Laboratories and small process plants need a vacuum pump to back turbopumps and to empty dryers, ovens and instruments. It is to be a free-standing, oil-sealed, two-stage rotary vane pump that plugs into an ordinary socket and runs all day.

Some loads are wet, so the user must be able to let a little air into the pump by hand to carry water vapour through. If the power fails, neither air nor oil may run back into the evacuated vessel. The user must be able to read the oil level while the pump runs, and to change the oil without taking the pump apart. Fitters set the pump on its bench frame with a workshop hoist. The frames already exist, as do the vacuum lines and exhaust pipes.

| Target or limit | Value |
|---|---|
| Yearly volume | 3,000 |
| Cost to make | at most €800 |
| Swept flow at 50 Hz | at least 28 m³/h |
| Ultimate pressure, air inlet shut / open | 0.002 / 0.02 mbar |
| Exhaust back pressure | up to 0.4 bar gauge |
| Supply | 230 V, 50 Hz, single phase, detachable IEC cord, 10 A |
| Length × width × height, without cords and hoses | 650 × 200 × 320 mm |
| Mass | at most 50 kg |
| Room | 15 to 35 °C, continuous duty |
| Vacuum line | KF25, facing up |
| Exhaust pipe | G3/4 internal thread |
| Bench frame | four M8 bolts, 347 mm along by 120 mm across |

---

### What the numbers ask for

A four-pole motor turns at about 1,400 rpm, so 28 m³/h means at least 333 cm³ a turn. One oil-sealed stage working against the atmosphere does not reach 0.002 mbar dependably, because its sealing oil carries dissolved air. The second stage lets the first exhaust into a vacuum.

The worst gas load comes with the exhaust at 0.4 bar gauge and vacuum on the other side: 0.14 MPa. On a rotor 72 mm in diameter and 105 mm long that is 72 × 105 × 0.14 = 1,060 N. The other cases are a cold start, water vapour, a power failure and the lift onto the frame.

### Motor in line, not beside the pump

A belt drive would allow a slower, quieter pump. But a 156 mm motor beside a 174 mm pump makes 330 mm, against a limit of 200. On top of a pump 236 mm high it makes 392 mm, against 320. So the motor sits behind and drives through a jaw coupling. Oil box 201, housing 107, motor adaptor 38 and motor 237 add up to 583 mm.

### Two unequal stages

Both stages have a 90 mm bore, with the rotor's axis 9 mm above the bore's centre. The high-vacuum (HV) stage is 105 mm long. A cell of about 1,830 mm² is cut off twice a turn: 1,830 × 105 × 2 = 384 cm³, or 32.2 m³/h.

A low-vacuum (LV) stage of equal length would add 79 mm and bring the pump to 662 mm, over the limit. It is 26 mm long, a ratio of 4. At high inlet pressure the HV stage then delivers more than the LV stage can take, so a flap on the HV stator lets the surplus straight out.

### A stack of ground plates

One iron body bored from both ends would need deep, blind chamber floors finished to hundredths. I split it into drive plate, HV stator, centre plate, LV stator and end plate. Every flat sealing face is then open to a surface grinder. The stators are 0.1 mm longer than their rotors, so nothing is set by hand. Dowels of 8 mm line up the bearings, O-rings seal the four joints, and four M6 tie rods hold the stack as a unit.

The plates are sand-cast grey iron. Aluminium would be lighter, but from 20 to 75 °C it grows twice as much as the steel rotor. The 0.025 mm gap at the top would open to about 0.05, and the end play from 0.10 to 0.17 mm.

### Rotors and vanes

A single shaft with both 72 mm drums could not pass the centre plate's 25 mm bearing unless the plate were split. So there are two C45 rotors, joined by a tongue and slot inside that bearing. They are turned, slotted and ground. The journals have 0.03 mm of clearance, so at nominal sizes a rotor can rise 0.015 mm and still miss the bore. At the tight end of the tolerances it relies on the gas load, which presses it away from the top. Whether that load is enough at start, with the inlet open and at ultimate pressure, when the HV stage has vacuum on both sides, must be worked out before release; if not, the gap must grow.

Two vanes share one slot through each drum, pushed apart by springs. They are phenolic laminate, which is light and runs on iron with oil.

### Oil in, and valves against run-back

The LV rotor's nose drives a small vane pump that sweeps 1.5 L/min. A ball valve opens at 1.8 bar and feeds a gallery to three bearings, from which oil seeps into the stages. A second ball relieves at 3.2 bar, so cold oil reaches the bearings at 1.4 bar. When the pump stops, a spring shuts the first ball and the flaps close the exhaust. A 0.5 mm bleed ahead of that ball lets air out, so that the oil pump primes after a fill.

Both exhaust flaps sit in wells under oil. A steel hood keeps the pool over them, and the gas leaves through a felt pad. Some of that oil runs back to the space between the two drive-end seals, so both lips run wet.

### Water vapour

A knob lifts an O-ring off its seat over three turns. Air then passes through a tube and a check ball into the LV stage while it compresses, and vapour leaves before it condenses. Rising pressure shuts the ball.

### Castings round the cartridge

Oil box, housing and adaptor hold roughly 2 litres of metal. In iron each litre adds 4.5 kg, which would take the pump to about its 50 kg limit before allowing for thicker walls. They are die cast in A380 aluminium. At 3,000 a year the dies can be spread over the parts, and near-net shapes leave only joints, bores and threads to machine. This asks for draft, even walls, cored bosses and side slides for the oil box's fins.

The cartridge hangs from the housing's wall inside the oil. Two rails of 40 × 20 × 2 mm steel tube carry the housing and reach the frame's bolts.

The lifting eye, a DIN 580 M8, screws into the housing's top just behind that wall, about 9 mm behind the centre of mass. On the adaptor it would stand about 87 mm behind, and the pump would hang some 33° oil box down.

### What is bought

A motor built into the pump would save the adaptor and the coupling, but a special motor at 3,000 a year would strain the €800 limit. So the motor is a standard 750 W capacitor-start type with an IEC 80 B14 flange. Its torque is 750 / 146.6 rad/s = 5.1 N m. Coupling, shaft seals, O-rings, gauge glass, fittings, fused appliance inlet, lifting eye and fasteners are also catalogue parts. The KF25 flange is not: it is turned from stainless steel and screws into the housing.

### Putting it together

1. Screw the rails, the tube fitting and the lifting eye to the housing.
2. Build the cartridge on the bench from the drive plate forward, tighten its tie nuts and turn it by hand.
3. Fit its seals, oil pump, flaps and check valve.
4. Screw the cartridge into the housing; add the outer seal, hood, ballast line and coupling hub.
5. Fit glass and bezel to the oil box, and screw the box on.
6. Join motor and adaptor, bolt them to the housing, and wire the motor.
7. Add inlet, ballast valve, covers and plugs; fill with 1.2 L and run.

### Check against the brief

- **Volume:** 3,000 a year; processes chosen for it.
- **Cost:** not costed; parts, assembly and each pump's share of the dies must be priced and summed against €800 before release. Die castings, one outline for four of the five stack pieces, a standard motor and stock-tube rails serve it.
- **Swept flow:** met, 32.2 m³/h.
- **Ultimate pressure:** to be tested; I expect 0.001 mbar, and 0.015 with ballast. The top gap may scatter by about 0.013 mm, and the HV bearings take sump oil that has not been degassed.
- **Back pressure:** to be tested; the oil box is designed for 0.5 bar.
- **Supply:** voltage and cord met, with a C14 inlet and a slow 10 A fuse; running and starting current to be tested against the 10 A.
- **Size:** met; 583 × 176 × 281 mm over cover screws and terminal lid, against 650 × 200 × 320.
- **Mass:** met, 41 kg.
- **Room:** to be tested. Starting torque is 2.5 × 5.1 = 12.8 N m, against an estimated 7.6 N m of cold drag. That drag is above the rated 5.1 N m, so it must be worked out whether the motor gets up to speed and its cut-out holds until the oil thins; if not, the pump needs a stronger motor. Hot oil slips in the oil pump and lowers its pressure; an all-day run at 35 °C has to show that the 1.8 bar ball stays open.
- **KF25, G3/4 and frame bolts:** met. The front frame bolts lie under the oil box, so they come up through the frame and their nuts are tightened from the rails' ends.
- **No run-back on power failure:** missed with the ballast valve open, as air still enters through it; to be tested with it shut. Before release the ballast line must get a solenoid valve that is fed with the motor and shut by a spring when the power fails; it adds to the cost, and its air flow has to be tested, as has the run-back of the air left between it and the LV stage. The model does not yet have this valve.
- **Wet loads:** hand valve provided; vapour capacity to be tested.
- **Oil level and change:** met, by window, filler and drain. About 0.1 L stays in unless the motor end is raised.
- **Hoist:** met. On one hook the pump hangs some 4° oil box down, and a push of 400 N × 9 / 330 = 11 N on the motor's end levels it. The eye is rated for 140 kg. It fits between inlet and knob, and can be screwed out once the pump stands on its frame.

design.py (build123d, millimetres) builds the pieces and their assembly, and ends with product, the parts list, where each made piece names the folder of its shop programs. Part 1 of 3:

FILE: design.py
"""Two-stage, oil-sealed rotary vane vacuum pump: 384 cm3 a turn, 32.2 m3/h at 1400 rpm."""
from collections import namedtuple
from functools import cache
from math import acos, atan2, degrees, radians, sqrt, tan

from build123d import *


# Pieces on the shaft line have their origin on it: x to the right, y (v) up, z (w) toward the front.
AXIS_Z = 118
DRAFT, PIN_DRAFT, SAND_DRAFT, DIE_STOCK, CAST_R = 0.5, 1.5, 1, 0.6, 1
FRONT, BACK, UP, DOWN, LEFT, RIGHT = (0, 0, 1), (0, 0, -1), (0, 1, 0), (0, -1, 0), (-1, 0, 0), (1, 0, 0)
ON, UNDER = (Align.CENTER, Align.CENTER, Align.MIN), (Align.CENTER, Align.CENTER, Align.MAX)
CUT, SIDES = Mode.SUBTRACT, (-1, 1)
G34, G34_PITCH, G14, G14_PITCH, G18, G18_PITCH = 26.44, 1.814, 13.16, 1.337, 9.73, 0.907  # ISO 228 pipe threads
CORD, CORD_ROOM, GROOVE_W, FINE_CORD, FINE_ROOM = 2.65, 2, 3.6, 1.8, 1.35  # O-ring cords, and their rooms at 25% squeeze
JOINT_CORD, JOINT_ROOM, JOINT_GROOVE = 2, 1.5, 2.6  # the O-rings of oil box and stages, whose joints close metal to metal

# Oil box
BOX_L, BOX_W, BOX_LOW, TOP, BOX_WALL, TOP_WALL, FRONT_WALL = 201, 136, -85, 118, 3.7, 4.7, 5
FLANGE_W, FLANGE_LOW, FLANGE_T, LUG, LUG_T = 174, -97, 6, 20, 8
BOX_SCREWS = [(s * 75, v) for v in (105, -80) for s in SIDES]
FINS, FIN_TOP, FIN_PITCH, FIN_H, LAST_FIN_BACK = 12, 90, 14, 18.5, 30
PANEL_W, PANEL_TOP, PANEL = 120, 89.5, BOX_L - 1.5
LABEL_AT, LABEL_W, LABEL_H = (25, 26), 61, 92
SEAT_V, PLUG_X, PLUG_W, PLUG_PAD, PLUG_BOSS = 117, 39, BOX_L - 25.5, 36, 9
PLUG_HEAD, PLUG_H, PLUG_NECK = 34, 9.5, 1
OUTLET_BORE, OUTLET_DEPTH, CAP_STEM, CAP_WALL, CAP_GRIP = 27, 2.8, 2.6, 1.2, 0.15
SKID_X, SKID_R, SKID_H = 60, 4.5, 1.5
DRAIN_V, DRAIN_SEAT, DRAIN_BOSS, DRAIN_D, ARCH_W = -73.5, BOX_L - 10, 10, 22.5, 37
BEZEL_AT, BEZEL_W, BEZEL_H, BEZEL_T, BEZEL_R, BEZEL_SCREW = (-41, 2), 34, 142, 10, 6, 61.5
SIGHT_W, SIGHT_H, LEVEL_MARK, BEZEL_SEAT = 10, 86, 32.5, PANEL - BEZEL_T
GLASS_W, GLASS_H, GLASS_T, GLASS_GAP, GLASS_RING_W, GLASS_RING_H = 24, 100, 3, 0.3, 18, 94  # the glass touches only rubber
CUSHION_T = 1
GLASS_ROOM = GLASS_GAP + GLASS_T + CUSHION_T

# Housing, side covers, motor adaptor, rails
HOUSING_L, HOUSING_W, HOUSING_LOW, HOUSING_WALL, LUG_R, LUG_L = 107, 150, -97, 5, 7.5, 27
BED, BULKHEAD = -46, -50.5  # the cartridge's seat and the back of its wall
BED_W, BED_LOW, BED_TOP, BED_R = 120, -72, 100, 11
RIM_X, RIM_WAIST, RIM_R = 70.5, (-65, 90), 8  # the rim's seal passes inside the oil box's screws
SEAL_D, SEAL_OD, SEAL_T, SEAL_BOSS, SEAL_SEAT, SEAL_BATH = 20, 30, 5, -62.5, -53, 26
RIM_RELIEFS = [(94, TOP - 3.2), (HOUSING_LOW + 3.2, -69)]  # pockets under the covers that even the wall there
CLAMP_EARS = (-45, 50)  # forked ears that the casting is clamped by for milling
KEY_HOLE = -76.5  # under the coupling: it takes a hexagon key, and shows a weeping seal
PORT_X, PORT_W = 45.5, -65
INLET_LOW, STRAINER_SEAT = 19, 20
BANJO_V, BANJO_TILT = 78, 12
TUBE_AT, VALVE_SEAT, VALVE_LIFT, VALVE_STOP, GUIDE_BORE, GUIDE_L = (-41, 88), 85, 3, 23.5, 16, 12
VALVE_PORT, VALVE_CONE = 6, 1.7
SAVERS = [(PORT_X - 11, 45, 95, 8, 7.3), (PORT_X + 11, 39, 95, 8, 7.3), (PORT_X + 12.3, 17.5, 45, 5.2, 8.5), *[(PORT_X + s * 11, 90, 111, 7.5, 5.3) for s in SIDES],
          (-PORT_X, 96, 111, 15, 9), (-PORT_X, 72.5, 80.3, 11, 10), (-PORT_X - 6.3, 76, 101, 6, 11)]  # x, low, high, width, depth of pockets that even the wall
ADAPTOR_SCREWS, ADAPTOR_DOWELS = BOX_SCREWS, [(s * HOUSING_W / 2, -10) for s in SIDES]
BAND_L, BAND_W, BAND_R, BAND_WALL, ADAPTOR_L, BELL_D, BELL_T = 23, 170, 10, 4, 38, 124, 6
COVER_WALL, COVER_SCREWS, COVER_SEAT = 2, (96, -89), 80
RAIL_L, RAIL_W, RAIL_H, RAIL_WALL, RAIL_MITRE, RAIL_X, RAIL_Y, RAIL_HOLES = 373, 40, 20, 2, 50, 60, 284.5, 347
FOOT_V, FOOT_W, FOOT_SCREWS = RAIL_H - AXIS_Z, 30, (-58, -98)
EYE_AT, EYE_BOSS, EYE_RING, EYE_BAR, EYE_COLLAR = (0, SEAT_V, -53.5), 16, 36, 8, 20  # DIN 580 M8, as near the centre of mass as the oil room's wall allows
KNOB_D, KNOB_RIB_D, KNOB_H, KNOB_WALL, KNOB_V, KNOB_RIBS, KNOB_RIB_W, KNURL_D, KNURL_L = 43, 46, 22, 2.5, 119.5, 6, 12, 10, 12
KF_D, KF_RIM, KF_RECESS, KF_DEPTH, KF_NECK, KF_TAPER = 40, 3, 26.2, 2.5, 28, 15  # ISO 2861 KF25
INLET_H, INLET_BORE, INLET_STEM, COLLAR_D, COLLAR_H, COLLAR_FLATS = 18.5, 20, 14, 43, 8.5, 36
BLOCK_W, BLOCK_T, BLOCK_LOW, BLOCK_TOP, FILTER_SEAT = 20, 18, -10, 24, 11

# Pumping cartridge
BORE, ECC, ROTOR_D, BEARING, JOURNAL, END_PLAY = 90, 9, 71.95, 25, 24.97, 0.1  # top seal gap 0.025; a journal has 0.015 of room, and its load opens the gap
DRIVE_T, HV_L, CENTRE_T, LV_L, END_T, PUMP_T, PUMP_COVER_T = 22, 105, 33, 26, 22, 10, 3.9
STACK_W, STACK_TOP, STACK_LOW, STACK_R, DRIVE_TOP, DRIVE_R = 118, 58, -71, 50, 77, 8
TIES, TIE_L, TIE_FOOT = [(s * x, v) for x, v in ((52, 51), (40, -49)) for s in SIDES], 210, 12  # they clamp the cartridge as a unit
MOUNTS = [(s * x, v) for x, v in ((17, 68), (51, -63)) for s in SIDES]  # the drive plate's screws into the housing
DOWELS = [(-50.5, 36), (28, -58.5)]  # uneven, so that no plate goes on the wrong way round
STAGE_DOWEL_D, DOWEL_D = 8, 6  # m6 pins; those of the stages fix the top seal gaps and line up the bearings
DOWEL_PUSH, DOWEL_EASE, DOWEL_SLIP = 0.01, 0.03, 0.1  # holes over size: the plates fit the pins size for size; housing and oil pump; motor adaptor
INTAKE, DISCHARGE, TRANSFER_V, TRANSFER_L, GALLERY = (40, 30), (-30, 32), 28, 90, (-8, -61)  # oil enters the bearings on their unloaded side
STAGE_TRACK = [((0, -ECC), 49.5), (INTAKE, 14), (DISCHARGE, 12), ((0, -ECC), 49.5), (GALLERY, 5)]  # arcs of a stage's O-ring, anticlockwise
WELL_X, WELL_L, WELL_W, WELL_R, WELL_V, EXHAUST_X, FLAP_SCREWS = -9, 54, 20, 4.5, 51, -24, (-3, 7)
FLAP_L, FLAP_W, FLAP_T, FLAP_ROOT, STOP_T, STOP_ANGLE, SPACER_W, SPACER_T = 50, 17, 2, -3, 1.5, 10, 9, 1.5
FLAP_HOLES = [(x - WELL_X, 0) for x in FLAP_SCREWS]
OIL_WAY_X, OIL_WAY_W, OIL_WAY_H, OIL_WAY_L = 10, 6, 3, 37  # oil from under the baffle runs back to the shaft seals
SEAL_WAY, SEAL_WAY_H = [(OIL_WAY_X, STACK_TOP), (0, 0), (-64, 24)], 2  # it fills the room between them and spills above the shaft
ESCAPE, ESCAPE_W, ESCAPE_L = [(-22, 30), (-8, 35)], 4, 12  # lets oil out ahead of the top seal
SLOT, SLOT_R, VANE_T, VANE_H, VANE_TIP, POCKET_D, POCKET_L = 9, 0.5, 8.94, 40, 6, 5.5, 12
HV_VANE_L, LV_VANE_L, HV_SPRINGS, LV_SPRINGS = HV_L - 0.2, LV_L - 0.08, (-28, 28), (0,)
HV_REAR, HV_FRONT, SEAL_END, SHAFT_END, SHAFT_D, SHAFT_TIP, KEY_AT, KEY_L, KEY_W, KEY_SEAT = 14.5, 20, 37, 65, 19, 17.6, -53, 20, 6, 6
LV_REAR, LV_FRONT, LV_NOSE, TONGUE_L, TONGUE_SLOT, TONGUE_T = 12.5, 16, END_T + PUMP_T - 0.1, 8, 10, 9.9
PUMP_W, PUMP_TOP, PUMP_LOW, PUMP_BORE, PUMP_DEPTH, PUMP_ECC, BLADE_SLOT, BLADE_L = 58, 27, -69, 23, 7, 1.4, 5, 22.7
PUMP_SCREWS, PUMP_DOWELS = [(s * 21, v) for v in (19, -60) for s in SIDES], [(0, 21), (0, -26)]  # the dowels fix the oil pump's top gap of 0.1
PICKUP, RELIEF, CHANNEL_W, CHANNEL_H = (12, -47), (-20, -30), 6, 5
PUMP_PORT = [(6, 7), (11, 3.5), (19, 3.5), (19, -12)]  # a level vane parts suction from delivery
CHANNELS = [[*PUMP_PORT, PICKUP], [*[(-x, v) for x, v in PUMP_PORT], RELIEF, GALLERY]]
BLEED_D, BLEED_LEAD_D, BLEED_LEAD_L = 0.5, 2, 4.5  # lets the air out of the delivery channel, so that the oil pump primes
BLEED_MOUTH, BLEED_AT = [(depth - PUMP_W / 2, PUMP_PORT[2][1], PUMP_T - CHANNEL_H / 2) for depth in (0, BLEED_LEAD_L)]
BALL_D, BALL_SEAT, FEED_BORE, RELIEF_BORE, CHECK_BORE = 6, 4, 19, 15, 25  # valves lift at 1.8, 3.2 and 0.2 bar; the bearings get 1.4 bar
CHECK_STEM, CHECK_NECK, CHECK_RELIEF, TUBE_D, TUBE_WALL, UNION_T, UNION_L, UNION_SOCKET = 10, 8.4, 2, 6, 1, 10, 20, 8
CHECK_HEAD = TUBE_AT[1] - STACK_TOP - UNION_T / 2 - 1
BALLAST_PORT, OIL_JET = (TUBE_AT[0], 3), (GALLERY[0], -45)  # both open into the LV stage
DRIVE_FEED, INTAKE_GROOVE = 13.5, 24  # the intake O-ring is stretched into its groove, and stays there
BAFFLE_W, BAFFLE_L, BAFFLE_H, BAFFLE_T, BAFFLE_Y, BAFFLE_GAP = 58, 124, 23, 1, 124, 0.5  # inside sizes of the hood over both flaps
BAFFLE_FOOT, BAFFLE_TAB, BAFFLE_SCREW, WINDOW_W, WINDOWS = 15, 24, 70, 19, (29, 23, 2, 5)
PAD_T, PAD_SCREW = 5, 34.5

# Motor: IEC 80 B14
MOTOR_D, MOTOR_L, MOTOR_SPIGOT, MOTOR_BOLTS, MOTOR_SHAFT, FRAME_L = 156, 237, 80, 100, 40, 175
TERMINAL_W, TERMINAL_L, TERMINAL_AT, TERMINAL_LOW, TERMINAL_TOP, LID_H = 130, 156, -98, 102, 152, 9
LID_SCREWS = [(s * 57, TERMINAL_AT + t * 70) for s in SIDES for t in SIDES]
SOCKET_AT, SOCKET_W, SOCKET_H, SOCKET_PINS = (TERMINAL_W / 2, 125, -65), 27.5, 32, {"L": (7, 3), "N": (-7, 3), "PE": (0, 7)}
BOARD_AT, EARTH_AT, CAPACITOR_AT, RELAY_AT = (22, 112, -135), (20, 112, -36), (-30, 127, -26), (50, 115, -104)
HUB_D, HUB_L, HUB_GAP = 40, 25, 16

# Places along the pump
Y_HOUSING = BOX_L
Y_DRIVE, Y_PORT, Y_ADAPTOR = Y_HOUSING - BED, Y_HOUSING - PORT_W, Y_HOUSING + HOUSING_L
Y_HV = Y_DRIVE - DRIVE_T
Y_CENTRE = Y_HV - HV_L
Y_LV = Y_CENTRE - CENTRE_T
Y_END = Y_LV - LV_L
Y_PUMP = Y_END - END_T
Y_MOTOR = Y_ADAPTOR + ADAPTOR_L
VANE_OUT = sqrt((BORE / 2 - VANE_TIP) ** 2 - ECC ** 2) + VANE_TIP - VANE_H  # a level vane's heel from the axis
BALL_SINK = sqrt(BALL_D ** 2 - BALL_SEAT ** 2) / 2  # a seated ball's centre from its seat

Spring = namedtuple("Spring", "wire outer coils free fitted")
VANE_SPRING = Spring(0.8, 5, 18, 39, 2 * (VANE_OUT + POCKET_L))
FEED_SPRING = Spring(0.5, 5.5, 10, 20, 14.78)
RELIEF_SPRING = FEED_SPRING._replace(fitted=FEED_SPRING.fitted - FEED_BORE + RELIEF_BORE)
CHECK_SPRING = Spring(0.4, 5.5, 14, 13.2, 10.9)
KNOB_SPRING = Spring(1.8, 22, 4, 29, KNOB_V + KNOB_H - KNOB_WALL - SEAT_V)

# Hole tables. how: drill, flat (flat floor), ream, bore, mill or tap; a tapped hole has a pitch and a thread length; mouth: a chamfer.
Holes = namedtuple("Holes", "name places along d depth how pitch thread mouth", defaults=("drill", 0, 0, 0))
Port = namedtuple("Port", "name at width depth")


def level(points, w):
    return [(*p, w) for p in points]


def tie_holes(t):
    return Holes("tie rods", level(TIES, t), BACK, 6.6, t + 1)


def dowel_holes(t, depth=None, over=DOWEL_PUSH):
    return Holes("dowels", level(DOWELS, t), BACK, STAGE_DOWEL_D + over, depth or t + 1, "bore")


def from_rear(holes):
    return holes._replace(places=[(x, v, 0) for x, v, _ in holes.places], along=FRONT)


def seal_seat(w, along, depth):
    """DIN 3760."""
    return Holes("seal seat", [(0, 0, w)], along, SEAL_OD, depth, "bore", mouth=0.6)


def gallery_hole(t):
    return Holes("oil gallery", level([GALLERY], t), BACK, 4, t + 1)


def bearing_hole(t):
    return Holes("bearing", [(0, 0, t)], BACK, BEARING, t + 1, "bore")


def stator_bore(t):
    return Holes("stator bore", [(0, -ECC, t)], BACK, BORE, t + 1, "bore")


def feed_holes(w):
    return [Holes("oil feed plug", [(GALLERY[0], STACK_LOW, w)], UP, 6, 11, "tap", 1, 9), Holes("oil feed", [(GALLERY[0], STACK_LOW, w)], UP, 5, 65)]


def baffle_hole(w):
    return Holes("baffle screw", [(WELL_X, STACK_TOP, w)], DOWN, 4, 12.5, "tap", 0.7, 10.5)


def well_holes(t):
    return [Holes("exhaust port", [(EXHAUST_X, WELL_V, t / 2)], DOWN, 10, 27),
            Holes("flap screws", [(x, WELL_V, t / 2) for x in FLAP_SCREWS], DOWN, 4, 10.5, "tap", 0.7, 8.5)]


PLUG_PLACES = [(s * PLUG_X, SEAT_V, PLUG_W) for s in SIDES]
BEZEL_SCREWS = [(BEZEL_AT[0], BEZEL_AT[1] + s * BEZEL_SCREW) for s in SIDES]
INLET_AT, KNOB_AT, BANJO_AT = (PORT_X, SEAT_V, PORT_W), (-PORT_X, SEAT_V, PORT_W), (-PORT_X, BANJO_V)
STOP_AT = (-HOUSING_W / 2, VALVE_SEAT + VALVE_STOP, PORT_W)  # above the spindle's O-ring
MOTOR_SCREWS = [tuple(p.position)[:2] for p in PolarLocations(MOTOR_BOLTS / 2, 4, 45)]
OIL_BOX_HOLES = [
    Holes("flange screws", level(BOX_SCREWS, 0), FRONT, 9, LUG_T + 1),
    Holes("filler and outlet G3/4", PLUG_PLACES, DOWN, G34, 18, "tap", G34_PITCH, 15),
    Holes("drain G1/4", [(0, DRAIN_V, DRAIN_SEAT)], BACK, G14, 16, "tap", G14_PITCH, 13),
    Holes("drain O-ring", [(0, DRAIN_V, DRAIN_SEAT)], BACK, 18, FINE_ROOM, "mill"),
    Holes("bezel screws", level(BEZEL_SCREWS, BEZEL_SEAT), BACK, 6, 14.5, "tap", 1, 12.5)]
HOUSING_HOLES = [
    Holes("oil box screws", level(BOX_SCREWS, 0), BACK, 8, 22, "tap", 1.25, 19),
    Holes("cartridge screws", level(MOUNTS, BED), BACK, 8, 19.5, "tap", 1.25, 16.5),
    Holes("cartridge dowels", level(DOWELS, BED), BACK, STAGE_DOWEL_D + DOWEL_EASE, 10, "ream"),
    seal_seat(SEAL_BOSS, FRONT, SEAL_SEAT - SEAL_BOSS),
    Holes("inlet passage", level([INTAKE], BED), BACK, 20, 22, "flat"),
    Holes("tube fitting G1/8", level([TUBE_AT], BED), BACK, G18, 10, "tap", G18_PITCH, 8),
    Holes("ballast passage", level([TUBE_AT], BED), BACK, 5, 20, "flat"),
    Holes("adaptor screws", level(ADAPTOR_SCREWS, -HOUSING_L), FRONT, 6, 17, "tap", 1, 14),
    Holes("adaptor dowels", level(ADAPTOR_DOWELS, -HOUSING_L), FRONT, DOWEL_D, 9, "ream"),
    Holes("air O-ring", level([BANJO_AT], -HOUSING_L), FRONT, 15, FINE_ROOM, "flat"),
    Holes("key and weep hole", [(0, FOOT_V, KEY_HOLE)], UP, 8, 9),
    *[Holes("spot face", [(x, SEAT_V + 1, PORT_W)], DOWN, d, 1, "mill") for x, d in ((PORT_X, COLLAR_D + 1), (-PORT_X, KNOB_SPRING.outer + 2))],
    Holes("inlet G3/4", [INLET_AT], DOWN, G34, STRAINER_SEAT, "tap", G34_PITCH, 17),
    Holes("inlet O-ring", [INLET_AT], DOWN, 33.5, CORD_ROOM, "mill"),
    Holes("inlet thread relief", [INLET_AT], DOWN, 27, 4, "mill"),
    Holes("spindle guide", [KNOB_AT], DOWN, GUIDE_BORE, GUIDE_L),  # the O-ring passes the stop screw's hole unsqueezed
    Holes("spindle bore", [KNOB_AT], DOWN, 14, 21, "bore"),
    Holes("spindle thread", [KNOB_AT], DOWN, 12, SEAT_V - VALVE_SEAT, "tap", 1, 30.4),
    Holes("valve seat", [(-PORT_X, VALVE_SEAT, PORT_W)], DOWN, VALVE_PORT, VALVE_SEAT - BANJO_V, mouth=VALVE_CONE),
    Holes("spindle stop", [STOP_AT], RIGHT, 6, 28, "tap", 1, 26),
    Holes("lifting eye seat", [(0, SEAT_V + 1, EYE_AT[2])], DOWN, EYE_COLLAR + 2, 1, "mill"),
    Holes("lifting eye", [EYE_AT], DOWN, 8, 17, "tap", 1.25, 14),
    Holes("rail screws", [(s * RAIL_X, FOOT_V, w) for s in SIDES for w in FOOT_SCREWS], UP, 6, 15, "tap", 1, 13.5),
    *[Holes("cover screws", [(s * COVER_SEAT, v, -HOUSING_L / 2) for v in COVER_SCREWS], (-s, 0, 0), 5, 14, "tap", 0.8, 12.8) for s in SIDES]]
ADAPTOR_POCKETS = level(ADAPTOR_SCREWS, -LUG_T) + level(ADAPTOR_DOWELS, -12.5)
ADAPTOR_HOLES = [
    Holes("adaptor screws", level(ADAPTOR_SCREWS, 0), BACK, 6.6, 10),
    Holes("dowels", level(ADAPTOR_DOWELS, 0), BACK, DOWEL_D + DOWEL_SLIP, 9, "ream"),
    Holes("motor screws", level(MOTOR_SCREWS, BELL_T - ADAPTOR_L), BACK, 6.6, BELL_T + 1),
    Holes("motor register", [(0, 0, BELL_T - ADAPTOR_L)], BACK, MOTOR_SPIGOT, BELL_T + 1, "bore"),
    Holes("air passage", level([BANJO_AT], 0), BACK, 5, 14),
    Holes("banjo seat", level([BANJO_AT], -BAND_L - 2), FRONT, 20, 1, "flat"),
    Holes("banjo M10x1", level([BANJO_AT], -BAND_L - 1), FRONT, 10, 13, "tap", 1, 10)]
DRIVE_HOLES = [from_rear(dowel_holes(DRIVE_T)), from_rear(bearing_hole(DRIVE_T)), seal_seat(0, FRONT, SEAL_WAY_H + SEAL_T + 0.2), *feed_holes(DRIVE_FEED),
               Holes("tie rods", level(TIES, DRIVE_T), BACK, 6, 16, "tap", 1, 14), Holes("cartridge screws", level(MOUNTS, DRIVE_T), BACK, 9, DRIVE_T + 1),
               gallery_hole(DRIVE_T)._replace(depth=10), Holes("inlet passage", level([INTAKE], DRIVE_T), BACK, 20, DRIVE_T + 1),
               Holes("oil way", level(SEAL_WAY[:1], DRIVE_T), BACK, 6.6, DRIVE_T + 1)]
HV_ENDS = [tie_holes(HV_L)._replace(depth=HV_L / 2 + 1), gallery_hole(HV_L)._replace(d=5, depth=HV_L / 2 + 1), dowel_holes(HV_L, 9, over=0)]
HV_HOLES = [*HV_ENDS, *map(from_rear, HV_ENDS), stator_bore(HV_L), *well_holes(HV_L), baffle_hole(Y_HV - BAFFLE_Y - BAFFLE_SCREW)]
HV_PORTS = [Port("inlet port", (*INTAKE, 0), 20, 30), Port("discharge port", (*DISCHARGE, HV_L), 16, 24)]
CENTRE_HOLES = [tie_holes(CENTRE_T), dowel_holes(CENTRE_T), bearing_hole(CENTRE_T), gallery_hole(CENTRE_T), *feed_holes(CENTRE_T / 2),
                Holes("transfer entry", level([DISCHARGE], 0), FRONT, 14, 21, "flat"), Holes("transfer exit", level([INTAKE], CENTRE_T), BACK, 14, 21, "flat"),
                Holes("transfer passage", [(STACK_W / 2, TRANSFER_V, CENTRE_T / 2)], LEFT, 16, TRANSFER_L, "tap", 1.5, 13)]
LV_HOLES = [tie_holes(LV_L), dowel_holes(LV_L, over=0), stator_bore(LV_L), gallery_hole(LV_L), *well_holes(LV_L)]
LV_PORTS = [Port("inlet port", (*INTAKE, 0), 16, 13)]
CHECK_AT = (TUBE_AT[0], STACK_TOP, END_T / 2)
END_HOLES = [tie_holes(END_T), from_rear(dowel_holes(END_T, 9)), from_rear(bearing_hole(END_T)), seal_seat(END_T, BACK, SEAL_T + 0.5),
             Holes("oil pump dowels", level(PUMP_DOWELS, END_T), BACK, DOWEL_D, 9, "ream"), baffle_hole(Y_END - BAFFLE_Y + BAFFLE_SCREW),
             Holes("distribution valve", level([GALLERY], END_T), BACK, 8, FEED_BORE, "flat"),
             Holes("relief valve", level([RELIEF], END_T), BACK, 8, RELIEF_BORE, "flat"), gallery_hole(END_T), *feed_holes(END_T / 2),
             Holes("relief vent", [(-STACK_W / 2, RELIEF[1], END_T / 2)], RIGHT, 5, STACK_W / 2 + RELIEF[0]),
             Holes("oil pump screws", level(PUMP_SCREWS, END_T), BACK, 5, 15, "tap", 0.8, 13),
             Holes("check seat M10x1", [CHECK_AT], DOWN, 10, CHECK_BORE, "tap", 1, 12),
             Holes("ballast drilling", [(CHECK_AT[0], STACK_TOP - CHECK_BORE, CHECK_AT[2])], DOWN, 4, STACK_TOP - CHECK_BORE - BALLAST_PORT[1] + 1.5),
             Holes("ballast port", level([BALLAST_PORT], 0), FRONT, 2.5, END_T / 2), Holes("oil jet", level([OIL_JET], 0), FRONT, 0.8, 9)]
PUMP_HOLES = [Holes("screws", level(PUMP_SCREWS, PUMP_T), BACK, 5.5, PUMP_T + 1), Holes("valve seats", level([RELIEF, GALLERY], PUMP_T), BACK, BALL_SEAT, PUMP_T + 1, "ream"),
              Holes("strainer seat", level([PICKUP], PUMP_T), BACK, 18, 1.1, "flat"), Holes("pick-up", level([PICKUP], PUMP_T), BACK, 14, CHANNEL_H, "flat"),
              Holes("dowels", level(PUMP_DOWELS, PUMP_T), BACK, DOWEL_D + DOWEL_EASE, PUMP_T + 1, "ream"), Holes("shaft hole", [(0, 0, PUMP_T)], BACK, SEAL_D + 0.1, PUMP_T + 1, "bore"),
              Holes("pump bore", [(0, -PUMP_ECC, PUMP_T)], BACK, PUMP_BORE, PUMP_DEPTH, "bore"),
              Holes("air bleed lead", [BLEED_MOUTH], RIGHT, BLEED_LEAD_D, BLEED_LEAD_L), Holes("air bleed", [BLEED_AT], RIGHT, BLEED_D, 3)]
BLOCK_PORT = [(0, BLOCK_TOP, -BLOCK_T / 2)]
BLOCK_HOLES = [Holes("banjo bolt", [(0, 0, 0)], BACK, 10.2, BLOCK_T + 1), Holes("hose fitting G1/8", BLOCK_PORT, DOWN, G18, FILTER_SEAT, "tap", G18_PITCH, 8),
               Holes("air passage", BLOCK_PORT, DOWN, 6, BLOCK_TOP)]
CHECK_HOLES = [Holes("union bolt M10x1", [(0, 0, CHECK_HEAD)], BACK, 10, 14, "tap", 1, 12)]
MOTOR_HOLES = [Holes("flange", level(MOTOR_SCREWS, 0), BACK, 6, 12, "tap", 1, 12), Holes("shaft", [(0, 0, 3)], BACK, SHAFT_D + 0.2, MOTOR_L),
               Holes("lid and earth", [EARTH_AT, *[(x, TERMINAL_TOP, w) for x, w in LID_SCREWS]], DOWN, 4, 12, "tap", 0.7, 12)]
HUB_HOLES = [Holes("set screw", [(0, HUB_D / 2, HUB_L / 2)], DOWN, 5, 11, "tap", 0.8, 11)]
RAIL_SCREWS = [Y_HOUSING - w - RAIL_Y for w in FOOT_SCREWS]
RAIL_DRILLINGS = [Holes("floor bolts", [(0, s * RAIL_HOLES / 2, 0) for s in SIDES], FRONT, 9, 3),
                  Holes("key access", [(0, y, 0) for y in RAIL_SCREWS], FRONT, 13, 3), Holes("rail screws", [(0, y, RAIL_H) for y in RAIL_SCREWS], BACK, 6.6, 3)]


def core_size(holes):
    """The tap drill, to a tenth."""
    return round(holes.d - holes.pitch + 0.001, 1)


def drill(table):
    for holes in table:
        with Locations(*[Plane(p, z_dir=holes.along) for p in holes.places]):
            Cylinder((core_size(holes) if holes.pitch else holes.d) / 2, holes.depth, align=ON, mode=CUT)
            if holes.pitch:
                Cylinder(holes.d / 2, holes.thread, align=ON, mode=CUT)
            if holes.mouth:
                Cone(holes.d / 2 + holes.mouth, holes.d / 2, holes.mouth, align=ON, mode=CUT)


def drill_point(place, along, d, angle):
    with Locations(Plane(place, z_dir=along)):
        Cone(d / 2, 0, d / 2 / tan(radians(angle / 2)), align=ON, mode=CUT)


def core_pins(places, along, d, depth):
    """Tapered leads that a die casting's holes are drilled from."""
    with BuildPart() as pins:
        with Locations(*[Plane(p, z_dir=along).offset(-DIE_STOCK) for p in places]):
            Cone(d / 2, d / 2 - depth * tan(radians(PIN_DRAFT)), depth, align=ON)
    return pins.part


def slab(width, low, high, radius, mode=Mode.ADD):
    """A rounded rectangle on the centre line."""
    with Locations((0, (low + high) / 2)):
        RectangleRounded(width, high - low, radius, mode=mode)


def slot(a, b, width, mode=Mode.ADD):
    way = Vector(b) - a
    with Locations(way / 2 + a):
        SlotCenterToCenter(way.length, width, degrees(atan2(way.Y, way.X)), mode=mode)


def floor_edges(builder, w):
    """The edges round the largest face at a level."""
    return builder.faces().filter_by(Plane.XY).filter_by_position(Axis.Z, w - 0.01, w + 0.01).sort_by(SortBy.AREA)[-1].edges()


def deck(v):
    """The level plane at height v, looking up; its y runs to the rear."""
    return Plane((0, v, 0), x_dir=RIGHT, z_dir=UP)


def turned(profile):
    with BuildPart() as body:
        with BuildSketch(Plane.XZ):
            Polygon(*profile, align=None)
        revolve(axis=Axis.Z)
    return body.part


def rim_track(grow=0):
    """What the oil box's O-ring encloses, to the middle of its cord."""
    low, high = RIM_WAIST
    half = [(RIM_X, HOUSING_LOW), (RIM_X, low - 10), (HOUSING_W / 2, low), (HOUSING_W / 2, high), (RIM_X, high + 10), (RIM_X, TOP)]
    with BuildSketch() as track:
        Polygon(*half, *[(-x, v) for x, v in half[::-1]], align=None)
        fillet(track.vertices(), RIM_R)
        offset(amount=grow - HOUSING_WALL / 2)
    return track.sketch


def stage_track(grow=0):
    """What a stage's O-ring encloses: it lies like a belt round bore, ports and oil gallery."""
    ahead = STAGE_TRACK[1:] + STAGE_TRACK[:1]
    leaves = [degrees(atan2(b[1] - a[1], b[0] - a[0]) - acos((r - s) / (Vector(b) - a).length)) for (a, r), (b, s) in zip(STAGE_TRACK, ahead)]
    with BuildSketch() as track:
        with BuildLine():
            arcs = [CenterArc(centre, r + grow, leaves[i - 1], (leaves[i] - leaves[i - 1]) % 360) for i, (centre, r) in enumerate(STAGE_TRACK)]
            for i, arc in enumerate(arcs):
                Line(arcs[i - 1] @ 1, arc @ 0)
        make_face()
    return track.sketch


def joint_groove(track, w):
    outer, inner = track(JOINT_GROOVE / 2), track(-JOINT_GROOVE / 2)
    with BuildPart() as groove:
        with BuildSketch(Plane.XY.offset(w)):
            add(outer)
            add(inner, mode=CUT)
        extrude(amount=-JOINT_ROOM)
    return groove.part


# ---- Oil box
def fin(length):
    with BuildPart() as blade:
        with BuildSketch(Plane.XY.rotated((0, -DRAFT, 0))) as section:
            Polygon((-2, -6), (0.4, -2.8), (FIN_H, -1.6), (FIN_H, 1.6), (0.4, 2.8), (-2, 6), align=None)
            fillet(section.vertices().group_by(Axis.X)[-1], 1.3)
            fillet(section.vertices().group_by(Axis.X)[1], 2)
        extrude(amount=length)
        with BuildSketch(Plane.XZ) as plan:  # swept-back nose
            Polygon((-5, 1), (FIN_H + 1, 1), (FIN_H + 1, length - 8), (-5, length - 1), align=None)
            fillet(plan.vertices().sort_by(Axis.Y)[2], 9)
        extrude(amount=8, both=True, mode=Mode.INTERSECT)
    return blade.part


def oil_box_room():
    with BuildPart() as room:
        with BuildSketch(Plane.XY.offset(-DIE_STOCK)):
            slab(BOX_W - 2 * BOX_WALL, BOX_LOW + BOX_WALL, TOP - TOP_WALL, 5)
            with Locations((0, DRAIN_V)):
                Circle(12.5)  # trough to the drain
        extrude(amount=BOX_L - FRONT_WALL + DIE_STOCK, taper=0.75)
        fillet(room.faces().sort_by(Axis.Z)[-1].edges(), 1.5)
        with BuildPart(mode=CUT) as seat:  # the back of the bezel's recess
            with BuildSketch(Plane((*BEZEL_AT, BEZEL_SEAT))):
                RectangleRounded(BEZEL_W + 9.5, BEZEL_H + 8, 10)
            extrude(amount=BEZEL_T, taper=-3)
            extrude(seat.faces().sort_by(Axis.Z)[0], amount=4.5, taper=40)
        with Locations((0, DRAIN_V - 2.5, DRAIN_SEAT - 5)):
            Cone(ARCH_W / 2 + 3, ARCH_W / 2 + 4.5, 12, align=ON, mode=CUT)
        with Locations((0, DRAIN_V, DRAIN_SEAT - DRAIN_BOSS)):
            Cone(11, 11.5, 6, align=ON, mode=CUT)
        with Locations(level(BEZEL_SCREWS, BEZEL_SEAT - 18)):
            Cone(5.5, 6, 16, align=ON, mode=CUT)
        with BuildSketch(Plane((0, SEAT_V - PLUG_BOSS, PLUG_W), x_dir=RIGHT, z_dir=Vector(UP).rotate(Axis.X, 1))) as bosses:
            with GridLocations(2 * PLUG_X, 1, 2, 1):
                Trapezoid(PLUG_PAD + 2, 44, 88)
            fillet(bosses.vertices().group_by(Axis.Y)[-1], 16)
        extrude(amount=PLUG_BOSS - 2, mode=CUT)
    return room.part


@cache
def oil_box_casting():
    room, long_fin, short_fin = oil_box_room(), fin(BOX_L), fin(BOX_L - LAST_FIN_BACK)
    leads = [core_pins(level(BEZEL_SCREWS, BEZEL_SEAT), BACK, 4.5, 13), core_pins([(0, DRAIN_V, DRAIN_SEAT)], BACK, 11.2, DRAIN_BOSS + 1)]
    fin_levels = [FIN_TOP - i * FIN_PITCH for i in range(FINS)]
    with BuildPart() as side:
        with BuildSketch(Plane.XZ.offset(-FIN_TOP - 4)):  # draft on the flange between the fins
            Polygon((BOX_W / 2 - 1, FLANGE_T - 1), (FLANGE_W / 2 - 1, FLANGE_T - 0.1), (BOX_W / 2 - 1, FLANGE_T + 1), align=None)
        extrude(amount=FIN_TOP - fin_levels[-1] + 8)
        with Locations([(BOX_W / 2, v) for v in fin_levels[:-1]]):
            add(long_fin)
        with Locations((BOX_W / 2, fin_levels[-1])):
            add(short_fin)
    with BuildPart() as box:
        with BuildSketch():
            slab(BOX_W, BOX_LOW, TOP, 8)
        extrude(amount=BOX_L, taper=DRAFT)
        fillet(box.faces().sort_by(Axis.Z)[-1].edges(), 3)
        with Locations((0, DRAIN_V)):
            Cone(16.2, 14.5, DRAIN_SEAT, align=ON)
        with BuildSketch():  # a skid along each lower edge
            with Locations([(s * SKID_X, BOX_LOW - SKID_H + SKID_R) for s in SIDES]):
                Circle(SKID_R)
        extrude(amount=BOX_L - 3, taper=DRAFT)
        with BuildSketch(Plane.XY.offset(-DIE_STOCK)):
            slab(FLANGE_W, FLANGE_LOW, TOP + 0.5, BAND_R)
        extrude(amount=FLANGE_T + DIE_STOCK, taper=2)
        with BuildSketch(Plane.XY.offset(LUG_T)):
            with Locations(BOX_SCREWS):
                RectangleRounded(LUG, LUG, 7)
        extrude(amount=FLANGE_T - LUG_T, taper=-5)
        add([side.part, side.part.mirror(Plane.YZ)])
        with BuildSketch(Plane.XY.offset(PANEL)) as panel:  # sunk front panel with a gabled top
            Polygon((-PANEL_W / 2, FLANGE_LOW), (PANEL_W / 2, FLANGE_LOW), (PANEL_W / 2, PANEL_TOP), (0, PANEL_TOP + 2), (-PANEL_W / 2, PANEL_TOP), align=None)
            fillet(panel.vertices(), 2)
        extrude(amount=2, taper=-15, mode=CUT)
        with BuildSketch(Plane.XY.offset(PANEL - 0.8)):
            with Locations(LABEL_AT):
                RectangleRounded(LABEL_W, LABEL_H, 5)
        extrude(amount=1, taper=-10, mode=CUT)
        with BuildSketch(Plane.XY.offset(BEZEL_SEAT + DIE_STOCK)):
            with Locations(BEZEL_AT):
                RectangleRounded(BEZEL_W + 1.6, BEZEL_H + 1.6, BEZEL_R + 0.8)
        extrude(amount=BEZEL_T, taper=-2, mode=CUT)
        with BuildSketch(Plane.XY.offset(PANEL - 3)):  # notch to lever the bezel out
            with Locations((BEZEL_AT[0], BEZEL_AT[1] - BEZEL_H / 2)):
                RectangleRounded(12, 3.5, 0.5)
        extrude(amount=4, taper=-5, mode=CUT)
        with BuildSketch(Plane.XY.offset(DRAIN_SEAT - 0.5)):
            with Locations((0, DRAIN_V - 12.5)):
                SlotCenterToCenter(20, ARCH_W - 2, rotation=90)
        extrude(amount=12, taper=-8, mode=CUT)
        with Locations((0, DRAIN_V, DRAIN_SEAT + DIE_STOCK)):
            Cone(DRAIN_D / 2 + 1, DRAIN_D / 2 + 0.5, 2, align=UNDER)
        add(room, mode=CUT)
        with Locations([Plane(p, z_dir=UP) for p in PLUG_PLACES]):
            Cone(PLUG_PAD / 2 + 0.3, PLUG_PAD / 2, 2, align=UNDER)
            Cone(11.4, 12, PLUG_BOSS + 1, align=UNDER, mode=CUT)
        for place, size, depth in zip(PLUG_PLACES, (31, OUTLET_BORE), (FINE_ROOM, OUTLET_DEPTH)):  # the filler's face seal and the outlet's mouth
            with Locations(Plane(place, z_dir=UP)):
                Cone(size / 2 - 0.05, size / 2, depth, align=UNDER, mode=CUT)
        add(leads, mode=CUT)
    return box.part


def make_oil_box():
    with BuildPart() as box:
        add(oil_box_casting())
        split(bisect_by=Plane.XY)
        with Locations((0, DRAIN_V, DRAIN_SEAT)):
            Cylinder(DRAIN_D / 2 + 2, 1, align=ON, mode=CUT)
        with BuildSketch(Plane.XY.offset(BEZEL_SEAT)):
            with Locations(BEZEL_AT):
                RectangleRounded(BEZEL_W + 1, BEZEL_H + 1, BEZEL_R + 0.5)
        extrude(amount=1, mode=CUT)
        with BuildSketch(Plane.XY.offset(BEZEL_SEAT)):
            with Locations(BEZEL_AT):
                SlotOverall(SIGHT_H, SIGHT_W, rotation=90)
        extrude(amount=-FRONT_WALL, mode=CUT)
        with BuildSketch(Plane.XY.offset(BEZEL_SEAT)):  # O-ring groove
            with Locations(BEZEL_AT):
                SlotOverall(GLASS_RING_H + GROOVE_W, GLASS_RING_W + GROOVE_W, rotation=90)
                SlotOverall(GLASS_RING_H - GROOVE_W, GLASS_RING_W - GROOVE_W, rotation=90, mode=CUT)
        extrude(amount=GLASS_GAP - CORD_ROOM, mode=CUT)
        drill(OIL_BOX_HOLES)
    return box.part


def make_bezel():
    with BuildPart() as bezel:
        with BuildSketch():
            RectangleRounded(BEZEL_W, BEZEL_H, BEZEL_R)
        extrude(amount=BEZEL_T, taper=1)
        with BuildSketch(Plane.XY.offset(BEZEL_T)):  # highest and lowest oil level
            with GridLocations(25, 2 * LEVEL_MARK, 2, 2):
                Rectangle(7, 2)
        extrude(amount=0.6, taper=30)
        with BuildSketch():
            SlotOverall(GLASS_H + 1, GLASS_W + 1, rotation=90)
            with GridLocations(22, 2 * BEZEL_SCREW - 5, 2, 2):  # pockets that even the wall
                RectangleRounded(5, 15, 2)
        extrude(amount=GLASS_ROOM, taper=2.5, mode=CUT)
        fillet(floor_edges(bezel, GLASS_ROOM), CAST_R / 2)
        for start, flare in ((GLASS_ROOM, 4), (BEZEL_T - 1.6, 65)):
            with BuildSketch(Plane.XY.offset(start)):
                SlotOverall(SIGHT_H, SIGHT_W, rotation=90)
            extrude(amount=BEZEL_T - start, taper=-flare, mode=CUT)
        with Locations([(0, s * BEZEL_SCREW, BEZEL_T) for s in SIDES]):
            Cone(5.6, 6.1, 4.5, align=UNDER, mode=CUT)
            Cone(3.3, 4, BEZEL_T, align=UNDER, mode=CUT)
    return bezel.part


def make_sight_glass():
    with BuildPart() as glass:
        with BuildSketch():
            SlotOverall(GLASS_H, GLASS_W, rotation=90)
        extrude(amount=GLASS_T)
    return glass.part


def make_glass_cushion():
    with BuildPart() as cushion:
        with BuildSketch():
            SlotOverall(GLASS_H, GLASS_W, rotation=90)
            SlotOverall(SIGHT_H + 1, SIGHT_W + 1, rotation=90, mode=CUT)
        extrude(amount=CUSHION_T)
    return cushion.part


def plug_head():
    with BuildPart() as head:
        with BuildSketch():
            RectangleRounded(PLUG_HEAD, PLUG_HEAD, 4.5)
        extrude(amount=1.2)
        extrude(head.faces().sort_by(Axis.Z)[-1], amount=PLUG_H - 1.2, taper=18)
        fillet(head.faces().sort_by(Axis.Z)[-1].edges(), 1)
    return head.part


def make_filler_plug():
    with BuildPart() as plug:
        add(plug_head())
        with BuildPart(mode=CUT):  # corners cored from below
            with BuildSketch():
                RectangleRounded(PLUG_HEAD - 3, PLUG_HEAD - 3, 3)
            extrude(amount=PLUG_H - 3, taper=16)
            Cone(15.6, 15.8, PLUG_H, align=ON, mode=CUT)
        Cylinder(G34 / 2, PLUG_BOSS, align=UNDER)  # G3/4
        with Locations((0, 0, -PLUG_BOSS)):
            Cone(10.9, 10.7, PLUG_BOSS + PLUG_H - 2, align=ON, mode=CUT)
        fillet(floor_edges(plug, PLUG_H - 2), 1)
    return plug.part


def make_outlet_plug():
    """A soft transit plug, pushed in on three ribs. Gas passes between them, and blows it out if the pump is started."""
    stem = OUTLET_BORE / 2 - 0.4
    with BuildPart() as plug:
        add(plug_head())
        with BuildSketch():  # hollow
            RectangleRounded(PLUG_HEAD - 2 * CAP_WALL, PLUG_HEAD - 2 * CAP_WALL, 3.3)
        extrude(amount=PLUG_H - CAP_WALL, taper=16, mode=CUT)
        with Locations((0, 0, -CAP_STEM)):
            Cone(stem, stem + 0.15, CAP_STEM + PLUG_H - 1, align=ON)
            with PolarLocations(OUTLET_BORE / 2 + CAP_GRIP - 0.8, 3):
                Cone(0.3, 0.8, 1, align=ON)
                with Locations((0, 0, 1)):
                    Cylinder(0.8, CAP_STEM + PLUG_H - 2, align=ON)
            Cone(stem - CAP_WALL + 0.1, stem - CAP_WALL - 0.1, CAP_STEM + PLUG_H - CAP_WALL, align=ON, mode=CUT)
    return plug.part


def make_drain_plug():
    with BuildPart() as plug:
        Cylinder(DRAIN_D / 2, 3, align=ON)
        fillet(plug.edges().sort_by(Axis.Z)[-1], 0.8)
        with Locations((0, 0, 3)):  # dished inside a rim
            Cone(6.5, 8, 0.7, align=UNDER, mode=CUT)
        with BuildSketch(Plane.XY.offset(2)):  # finger grip
            RectangleRounded(3.6, DRAIN_D - 2.5, 0.8)
        with BuildSketch(Plane.XY.offset(9)):
            RectangleRounded(2.6, 13, 0.8)
        loft()
        Cylinder(G14 / 2, DRAIN_BOSS, align=UNDER)  # G1/4
        Cone(3.6, 3.4, DRAIN_BOSS, align=UNDER, mode=CUT)
    return plug.part


# ---- Housing and what it carries
def housing_pins():
    """The cored inlet passage and the lead for the ballast valve."""
    with BuildPart() as pins:
        with Locations(Plane(INLET_AT, z_dir=DOWN).offset(-1)):
            Cone(11.9, 10.1, SEAT_V + 1 - INLET_LOW, align=ON)
        with Locations(Plane(KNOB_AT, z_dir=DOWN).offset(-1)):
            Cone(4.9, 4.1, SEAT_V + 1 - VALVE_SEAT, align=ON)
    return pins.part


def housing_leads():
    """What is cored from the front."""
    with BuildPart() as savers:
        for x, low, high, width, depth in SAVERS:
            with BuildSketch(Plane((x, 0, BED + DIE_STOCK))):
                slab(width, low, high, 2)
            extrude(amount=-depth, taper=5)
    return [savers.part, core_pins(level(BOX_SCREWS, 0), BACK, 6.2, 22),
            *[core_pins(level(places, BED), BACK, d, depth) for places, d, depth in ((MOUNTS, 6.2, 19), (DOWELS, 7.2, 9), ([TUBE_AT], 8.2, 10), ([INTAKE], 19, 8), ([(0, 0)], SEAL_BATH, BED - SEAL_SEAT + 2 * DIE_STOCK))]]


@cache
def housing_casting():
    rear, wall, mouth = -HOUSING_L - DIE_STOCK, HOUSING_W / 2 - 3, rim_track(-HOUSING_WALL / 2)
    leads = [housing_pins(), *housing_leads(), core_pins(level(ADAPTOR_SCREWS + ADAPTOR_DOWELS, -HOUSING_L), FRONT, 4.5, 15),
             core_pins(level([BANJO_AT], -HOUSING_L), FRONT, 9, 46), core_pins([(0, 0, SEAL_BOSS)], FRONT, SEAL_OD - 1, SEAL_SEAT - SEAL_BOSS),
             core_pins([EYE_AT], DOWN, 6.2, 16)]
    with BuildPart() as housing:
        with BuildSketch(Plane.XY.offset(DIE_STOCK)):
            slab(HOUSING_W, HOUSING_LOW, TOP, 3)
            with Locations([(s * (RAIL_X - 4), FOOT_V + 1.7) for s in SIDES]):
                Rectangle(FOOT_W, 6)
        extrude(amount=rear - DIE_STOCK, taper=DRAFT)
        for s in SIDES:
            with BuildSketch(Plane((s * wall, 0, 0), x_dir=UP, z_dir=(s, 0, 0))):
                for low, high in RIM_RELIEFS:
                    with Locations(((low + high) / 2, s * (BED / 2 - 2))):
                        RectangleRounded(high - low, -BED - 4, 1)
                with Locations([(v, 0) for _, v in BOX_SCREWS[::2]]):
                    Rectangle(2 * LUG_R + 0.6, 2 * LUG_L, mode=CUT)
            extrude(amount=3.5, taper=-3, mode=CUT)
            with BuildSketch(Plane((s * wall, 0, -HOUSING_L / 2), x_dir=UP, z_dir=(s, 0, 0))):
                with Locations([(v + 7 * t, 0) for v in CLAMP_EARS for t in SIDES]):
                    RectangleRounded(8, 6, 1)
            extrude(amount=10.5, taper=2)
        with Locations(level(BOX_SCREWS, DIE_STOCK)):  # lugs and bosses under the covers
            Cone(LUG_R - 0.5, LUG_R, LUG_L, align=UNDER)
        with Locations(level(ADAPTOR_SCREWS + ADAPTOR_DOWELS, rear)):
            Cone(7, 6.8, 22, align=ON)
        with Locations([Plane((s * wall, v, -HOUSING_L / 2), z_dir=(s, 0, 0)) for s in SIDES for v in COVER_SCREWS]):
            Cone(4.8, 4.5, COVER_SEAT - wall, align=ON)
        with Locations(Plane(STOP_AT, z_dir=RIGHT)):
            Cone(5.6, 5.8, 2, align=ON)
        with BuildPart(mode=CUT) as oil_room:
            with BuildSketch(Plane.XY.offset(DIE_STOCK)):
                add(mouth)
            extrude(amount=BED - 0.5 - DIE_STOCK, taper=1.3)
            fillet(oil_room.faces().sort_by(Axis.Z)[0].edges(), CAST_R)
        with BuildSketch(Plane.XY.offset(BED - 0.5)):  # pads for the cartridge and the tube fitting
            slab(STACK_W, STACK_LOW, STACK_TOP, BED_R)
            slab(2 * MOUNTS[1][0] + 14, 0, DRIVE_TOP, 6)
            with Locations(TUBE_AT):
                Circle(7.5)
        extrude(amount=0.5 + DIE_STOCK, taper=20)
        with BuildSketch(Plane.XY.offset(rear)):  # dry room of the coupling
            slab(HOUSING_W - 2 * HOUSING_WALL, HOUSING_LOW + HOUSING_WALL, TOP - HOUSING_WALL, 3)
            with Locations([(s * RAIL_X, HOUSING_LOW + 0.7) for s in SIDES]):
                Circle(6, mode=CUT)
        extrude(amount=BULKHEAD - rear, taper=1, mode=CUT)
        for places, radius, end in ((MOUNTS, 7, BED - 24), (DOWELS, 7, BED - 14), ([(0, 0)], 19, SEAL_BOSS), ([BANJO_AT], 9.5, rear),
                                    ([INTAKE], 13, BED - 25), ([TUBE_AT], 7.5, BED - 13)):
            with Locations(level(places, end)):
                Cone(radius, radius + (BULKHEAD - end) * tan(radians(1)), BULKHEAD - end, align=ON)
        fillet(floor_edges(housing, BULKHEAD), CAST_R)
        for x, width, low in ((PORT_X, 34, INLET_LOW - 4), (-PORT_X, 24, BANJO_V)):  # inlet and ballast columns
            with BuildPart():
                with BuildSketch(Plane((x, 0, BULKHEAD))):
                    slab(width, low, TOP - 2, 2)
                extrude(amount=PORT_W - width / 2 - BULKHEAD, taper=2)
                with BuildSketch(deck(0)):
                    with Locations((x, -PORT_W - 25)):
                        SlotCenterToCenter(48, width + 0.4, rotation=90)
                extrude(amount=TOP, mode=Mode.INTERSECT)
        with BuildSketch(Plane.XY.offset(BULKHEAD)):  # boss for the lifting eye
            slab(EYE_BOSS, SEAT_V - 21, TOP - 2, 2)
        extrude(amount=EYE_AT[2] - 7.5 - BULKHEAD, taper=2)
        add(leads, mode=CUT)
        with BuildSketch(deck(SEAT_V - 0.6)):  # raised arrow in a sunk field: the way the shaft turns
            with Locations((0, HOUSING_L - 12)):
                RectangleRounded(21, 13, 2)
                Polygon((-8, -2), (1, -2), (1, -4.5), (8.5, 0), (1, 4.5), (1, 2), (-8, 2), align=None, mode=CUT)
        extrude(amount=2, mode=CUT)
    return housing.part


def make_housing():
    with BuildPart() as housing:
        add(housing_casting())
        with Locations((0, FOOT_V, 0)):
            Box(FLANGE_W, 2 * TOP, HOUSING_L, align=(Align.CENTER, Align.MIN, Align.MAX), mode=Mode.INTERSECT)
        with BuildSketch(Plane.XY.offset(BED)):
            slab(BED_W, BED_LOW, BED_TOP, BED_R)
        extrude(amount=1, mode=CUT)
        add(joint_groove(rim_track, 0), mode=CUT)
        drill(HOUSING_HOLES)
        drill_point((-PORT_X, SEAT_V - GUIDE_L, PORT_W), DOWN, GUIDE_BORE, 140)
    return housing.part


def adaptor_pins():
    return [core_pins(level([BANJO_AT], -BAND_L - 1), FRONT, 8.2, 13)]

@cache
def adaptor_casting():
    leads = [*adaptor_pins(), core_pins(level([BANJO_AT], 0), BACK, 4.4, 10), core_pins(level(ADAPTOR_DOWELS, 0), BACK, 5.2, 9)]
    with BuildPart() as adaptor:
        with BuildSketch(Plane.XY.offset(DIE_STOCK)):
            slab(BAND_W, 0, SEAT_V + 0.5, BAND_R)
            slab(BAND_W, HOUSING_LOW, 20, 4)
        extrude(amount=-BAND_L - DIE_STOCK, taper=1)
        with Locations((0, 0, -BAND_L)):
            Cone(BELL_D / 2 - 0.5, BELL_D / 2, ADAPTOR_L + DIE_STOCK - BAND_L, align=UNDER)
            with Locations(BANJO_AT):
                Cone(8.5, 9, 1 + DIE_STOCK, align=UNDER)
        with BuildSketch(Plane.XY.offset(DIE_STOCK)):  # hollow, with bosses
            slab(BAND_W - 2 * BAND_WALL, HOUSING_LOW + BAND_WALL, SEAT_V - BAND_WALL, 6)
            with Locations(ADAPTOR_SCREWS + ADAPTOR_DOWELS):
                RectangleRounded(18, 18, 3, mode=CUT)
            with Locations(BANJO_AT):
                Circle(8.5, mode=CUT)
        extrude(amount=BAND_WALL + 1 - BAND_L - DIE_STOCK, taper=2.3, mode=CUT)
        fillet(floor_edges(adaptor, BAND_WALL + 1 - BAND_L) + floor_edges(adaptor, -BAND_L), CAST_R)
        with Locations((0, 0, BELL_T - ADAPTOR_L)):
            Cone(BELL_D / 2 - 5, BELL_D / 2 - 4.3, 15, align=ON, mode=CUT)
            Cone(MOTOR_SPIGOT / 2 - 1, MOTOR_SPIGOT / 2 - 0.5, BELL_T + 1, align=UNDER, mode=CUT)
        with Locations(ADAPTOR_POCKETS):
            Cone(6.2, 5.5, BAND_L - LUG_T, align=UNDER, mode=CUT)
        add(leads, mode=CUT)
    return adaptor.part


def make_motor_adaptor():
    with BuildPart() as adaptor:
        add(adaptor_casting())
        Box(FLANGE_W, 2 * TOP, ADAPTOR_L, align=UNDER, mode=Mode.INTERSECT)
        drill(ADAPTOR_HOLES)
    return adaptor.part


def make_side_cover():
    outer, top, low, length = BAND_W / 2, SEAT_V + 0.5, HOUSING_LOW + 0.5, HOUSING_L - 1.5
    with BuildPart() as cover:
        with BuildSketch():
            slab(BAND_W, low - 20, top, BAND_R)
            slab(BAND_W - 2 * COVER_WALL, low - 30, top - COVER_WALL, BAND_R - COVER_WALL, CUT)
        extrude(amount=length / 2, both=True)
        with BuildSketch(Plane.YZ.offset(HOUSING_W / 2 + 0.7)):
            with Locations((low, 0)):
                Rectangle(top - low + 2, length, align=(Align.MIN, Align.CENTER))
        extrude(amount=BAND_R, taper=DRAFT, mode=Mode.INTERSECT)
        with BuildSketch(Plane.YZ.offset(outer - COVER_WALL)):  # stiffening ribs
            with GridLocations(1, 40, 1, 2):
                Rectangle(160, 1.3)
        extrude(amount=-5, taper=1)
        with Locations([Plane((COVER_SEAT, v, 0), z_dir=RIGHT) for v in COVER_SCREWS]):
            Cone(4.5, 4.7, outer - COVER_SEAT - 1, align=ON)
            Cone(2.9, 2.75, outer - COVER_SEAT, align=ON, mode=CUT)
    return cover.part


def make_rail():
    with BuildPart() as rail:
        with BuildSketch(Plane.XZ):
            slab(RAIL_W, 0, RAIL_H, 2 * RAIL_WALL)
            slab(RAIL_W - 2 * RAIL_WALL, RAIL_WALL, RAIL_H - RAIL_WALL, RAIL_WALL, CUT)
        extrude(amount=RAIL_L / 2, both=True)
        with BuildSketch(Plane.YZ):
            Trapezoid(RAIL_L, RAIL_H, 90 - RAIL_MITRE, align=(Align.CENTER, Align.MIN))
        extrude(amount=RAIL_W, both=True, mode=Mode.INTERSECT)
        drill(RAIL_DRILLINGS)
    return rail.part


KF_BACK = INLET_H - KF_RIM - (KF_D - KF_NECK) / 2 * tan(radians(KF_TAPER))


def make_inlet_flange():
    with BuildPart() as flange:
        with BuildSketch(Plane.XZ):
            Polygon((INLET_BORE / 2, -INLET_STEM), (G34 / 2 - 1.2, -INLET_STEM), (G34 / 2, 1.2 - INLET_STEM), (G34 / 2, 0), (COLLAR_D / 2, 0),
                    (COLLAR_D / 2, COLLAR_H), (KF_NECK / 2, COLLAR_H), (KF_NECK / 2, KF_BACK), (KF_D / 2, INLET_H - KF_RIM), (KF_D / 2, INLET_H),
                    (KF_RECESS / 2, INLET_H), (KF_RECESS / 2, INLET_H - KF_DEPTH), (INLET_BORE / 2, INLET_H - KF_DEPTH), align=None)
        revolve(axis=Axis.Z)
        with GridLocations(1, COLLAR_FLATS + 10, 1, 2):
            Box(COLLAR_D, 10, COLLAR_H, align=ON, mode=CUT)
    return flange.part


def make_inlet_cap():
    r = KF_D / 2
    with BuildPart() as cap:
        with Locations((0, 0, CAP_WALL)):
            Cone(r + 1.6, r + 1.4, 6, align=UNDER)
        fillet(cap.edges().sort_by(Axis.Z)[-1], 0.8)
        with BuildSketch(Plane.XZ):  # a bead snaps under the flange's rim
            Polygon((0, 0), (0, -5), (r + 0.4, -5), (r - 0.3, -KF_RIM - 0.5), (r + 0.1, 0.1 - KF_RIM), (r + 0.1, 0), align=None)
        revolve(axis=Axis.Z, mode=CUT)
    return cap.part


def make_ballast_knob():
    """Moulded over the spindle's knurl."""
    spindle = make_ballast_spindle()
    with BuildPart() as knob:
        with BuildSketch():
            with PolarLocations(KNOB_D / 2, KNOB_RIBS):
                Rectangle(6, KNOB_RIB_W)
            Circle(KNOB_RIB_D / 2, mode=Mode.INTERSECT)
        extrude(amount=KNOB_H - 1.5, taper=DRAFT)
        Cone(KNOB_D / 2, KNOB_D / 2 - 0.2, KNOB_H, align=ON)
        fillet(knob.faces().sort_by(Axis.Z)[-1].edges(), 0.8)
        Cone(KNOB_D / 2 - 2, KNOB_D / 2 - 2.4, KNOB_H - KNOB_WALL, align=ON, mode=CUT)
        with BuildSketch(Plane.XY.offset(KNOB_H)):  # ring and two notches in the top
            Circle(17.8)
            Circle(17, mode=CUT)
            with PolarLocations(17, 2, 55):
                Rectangle(1.4, 5)
        extrude(amount=-0.4, mode=CUT)
        with Locations((0, 0, KNOB_H - KNOB_WALL)):  # hub
            Cone(8.1, 8.25, KNURL_L, align=UNDER)
            with Locations((0, 0, -SPINDLE_L)):
                add(spindle, mode=CUT)
        fillet(floor_edges(knob, KNOB_H - KNOB_WALL), 0.7)
    return knob.part


SPINDLE_L = KNOB_V + KNOB_H - KNOB_WALL - VALVE_SEAT
SPINDLE_NECK, SPINDLE_THREAD, SPINDLE_LAND, SPINDLE_GROOVE = 10.4, (2.5, 9.5), (11.5, SPINDLE_L - KNURL_L), (13, 15.5)
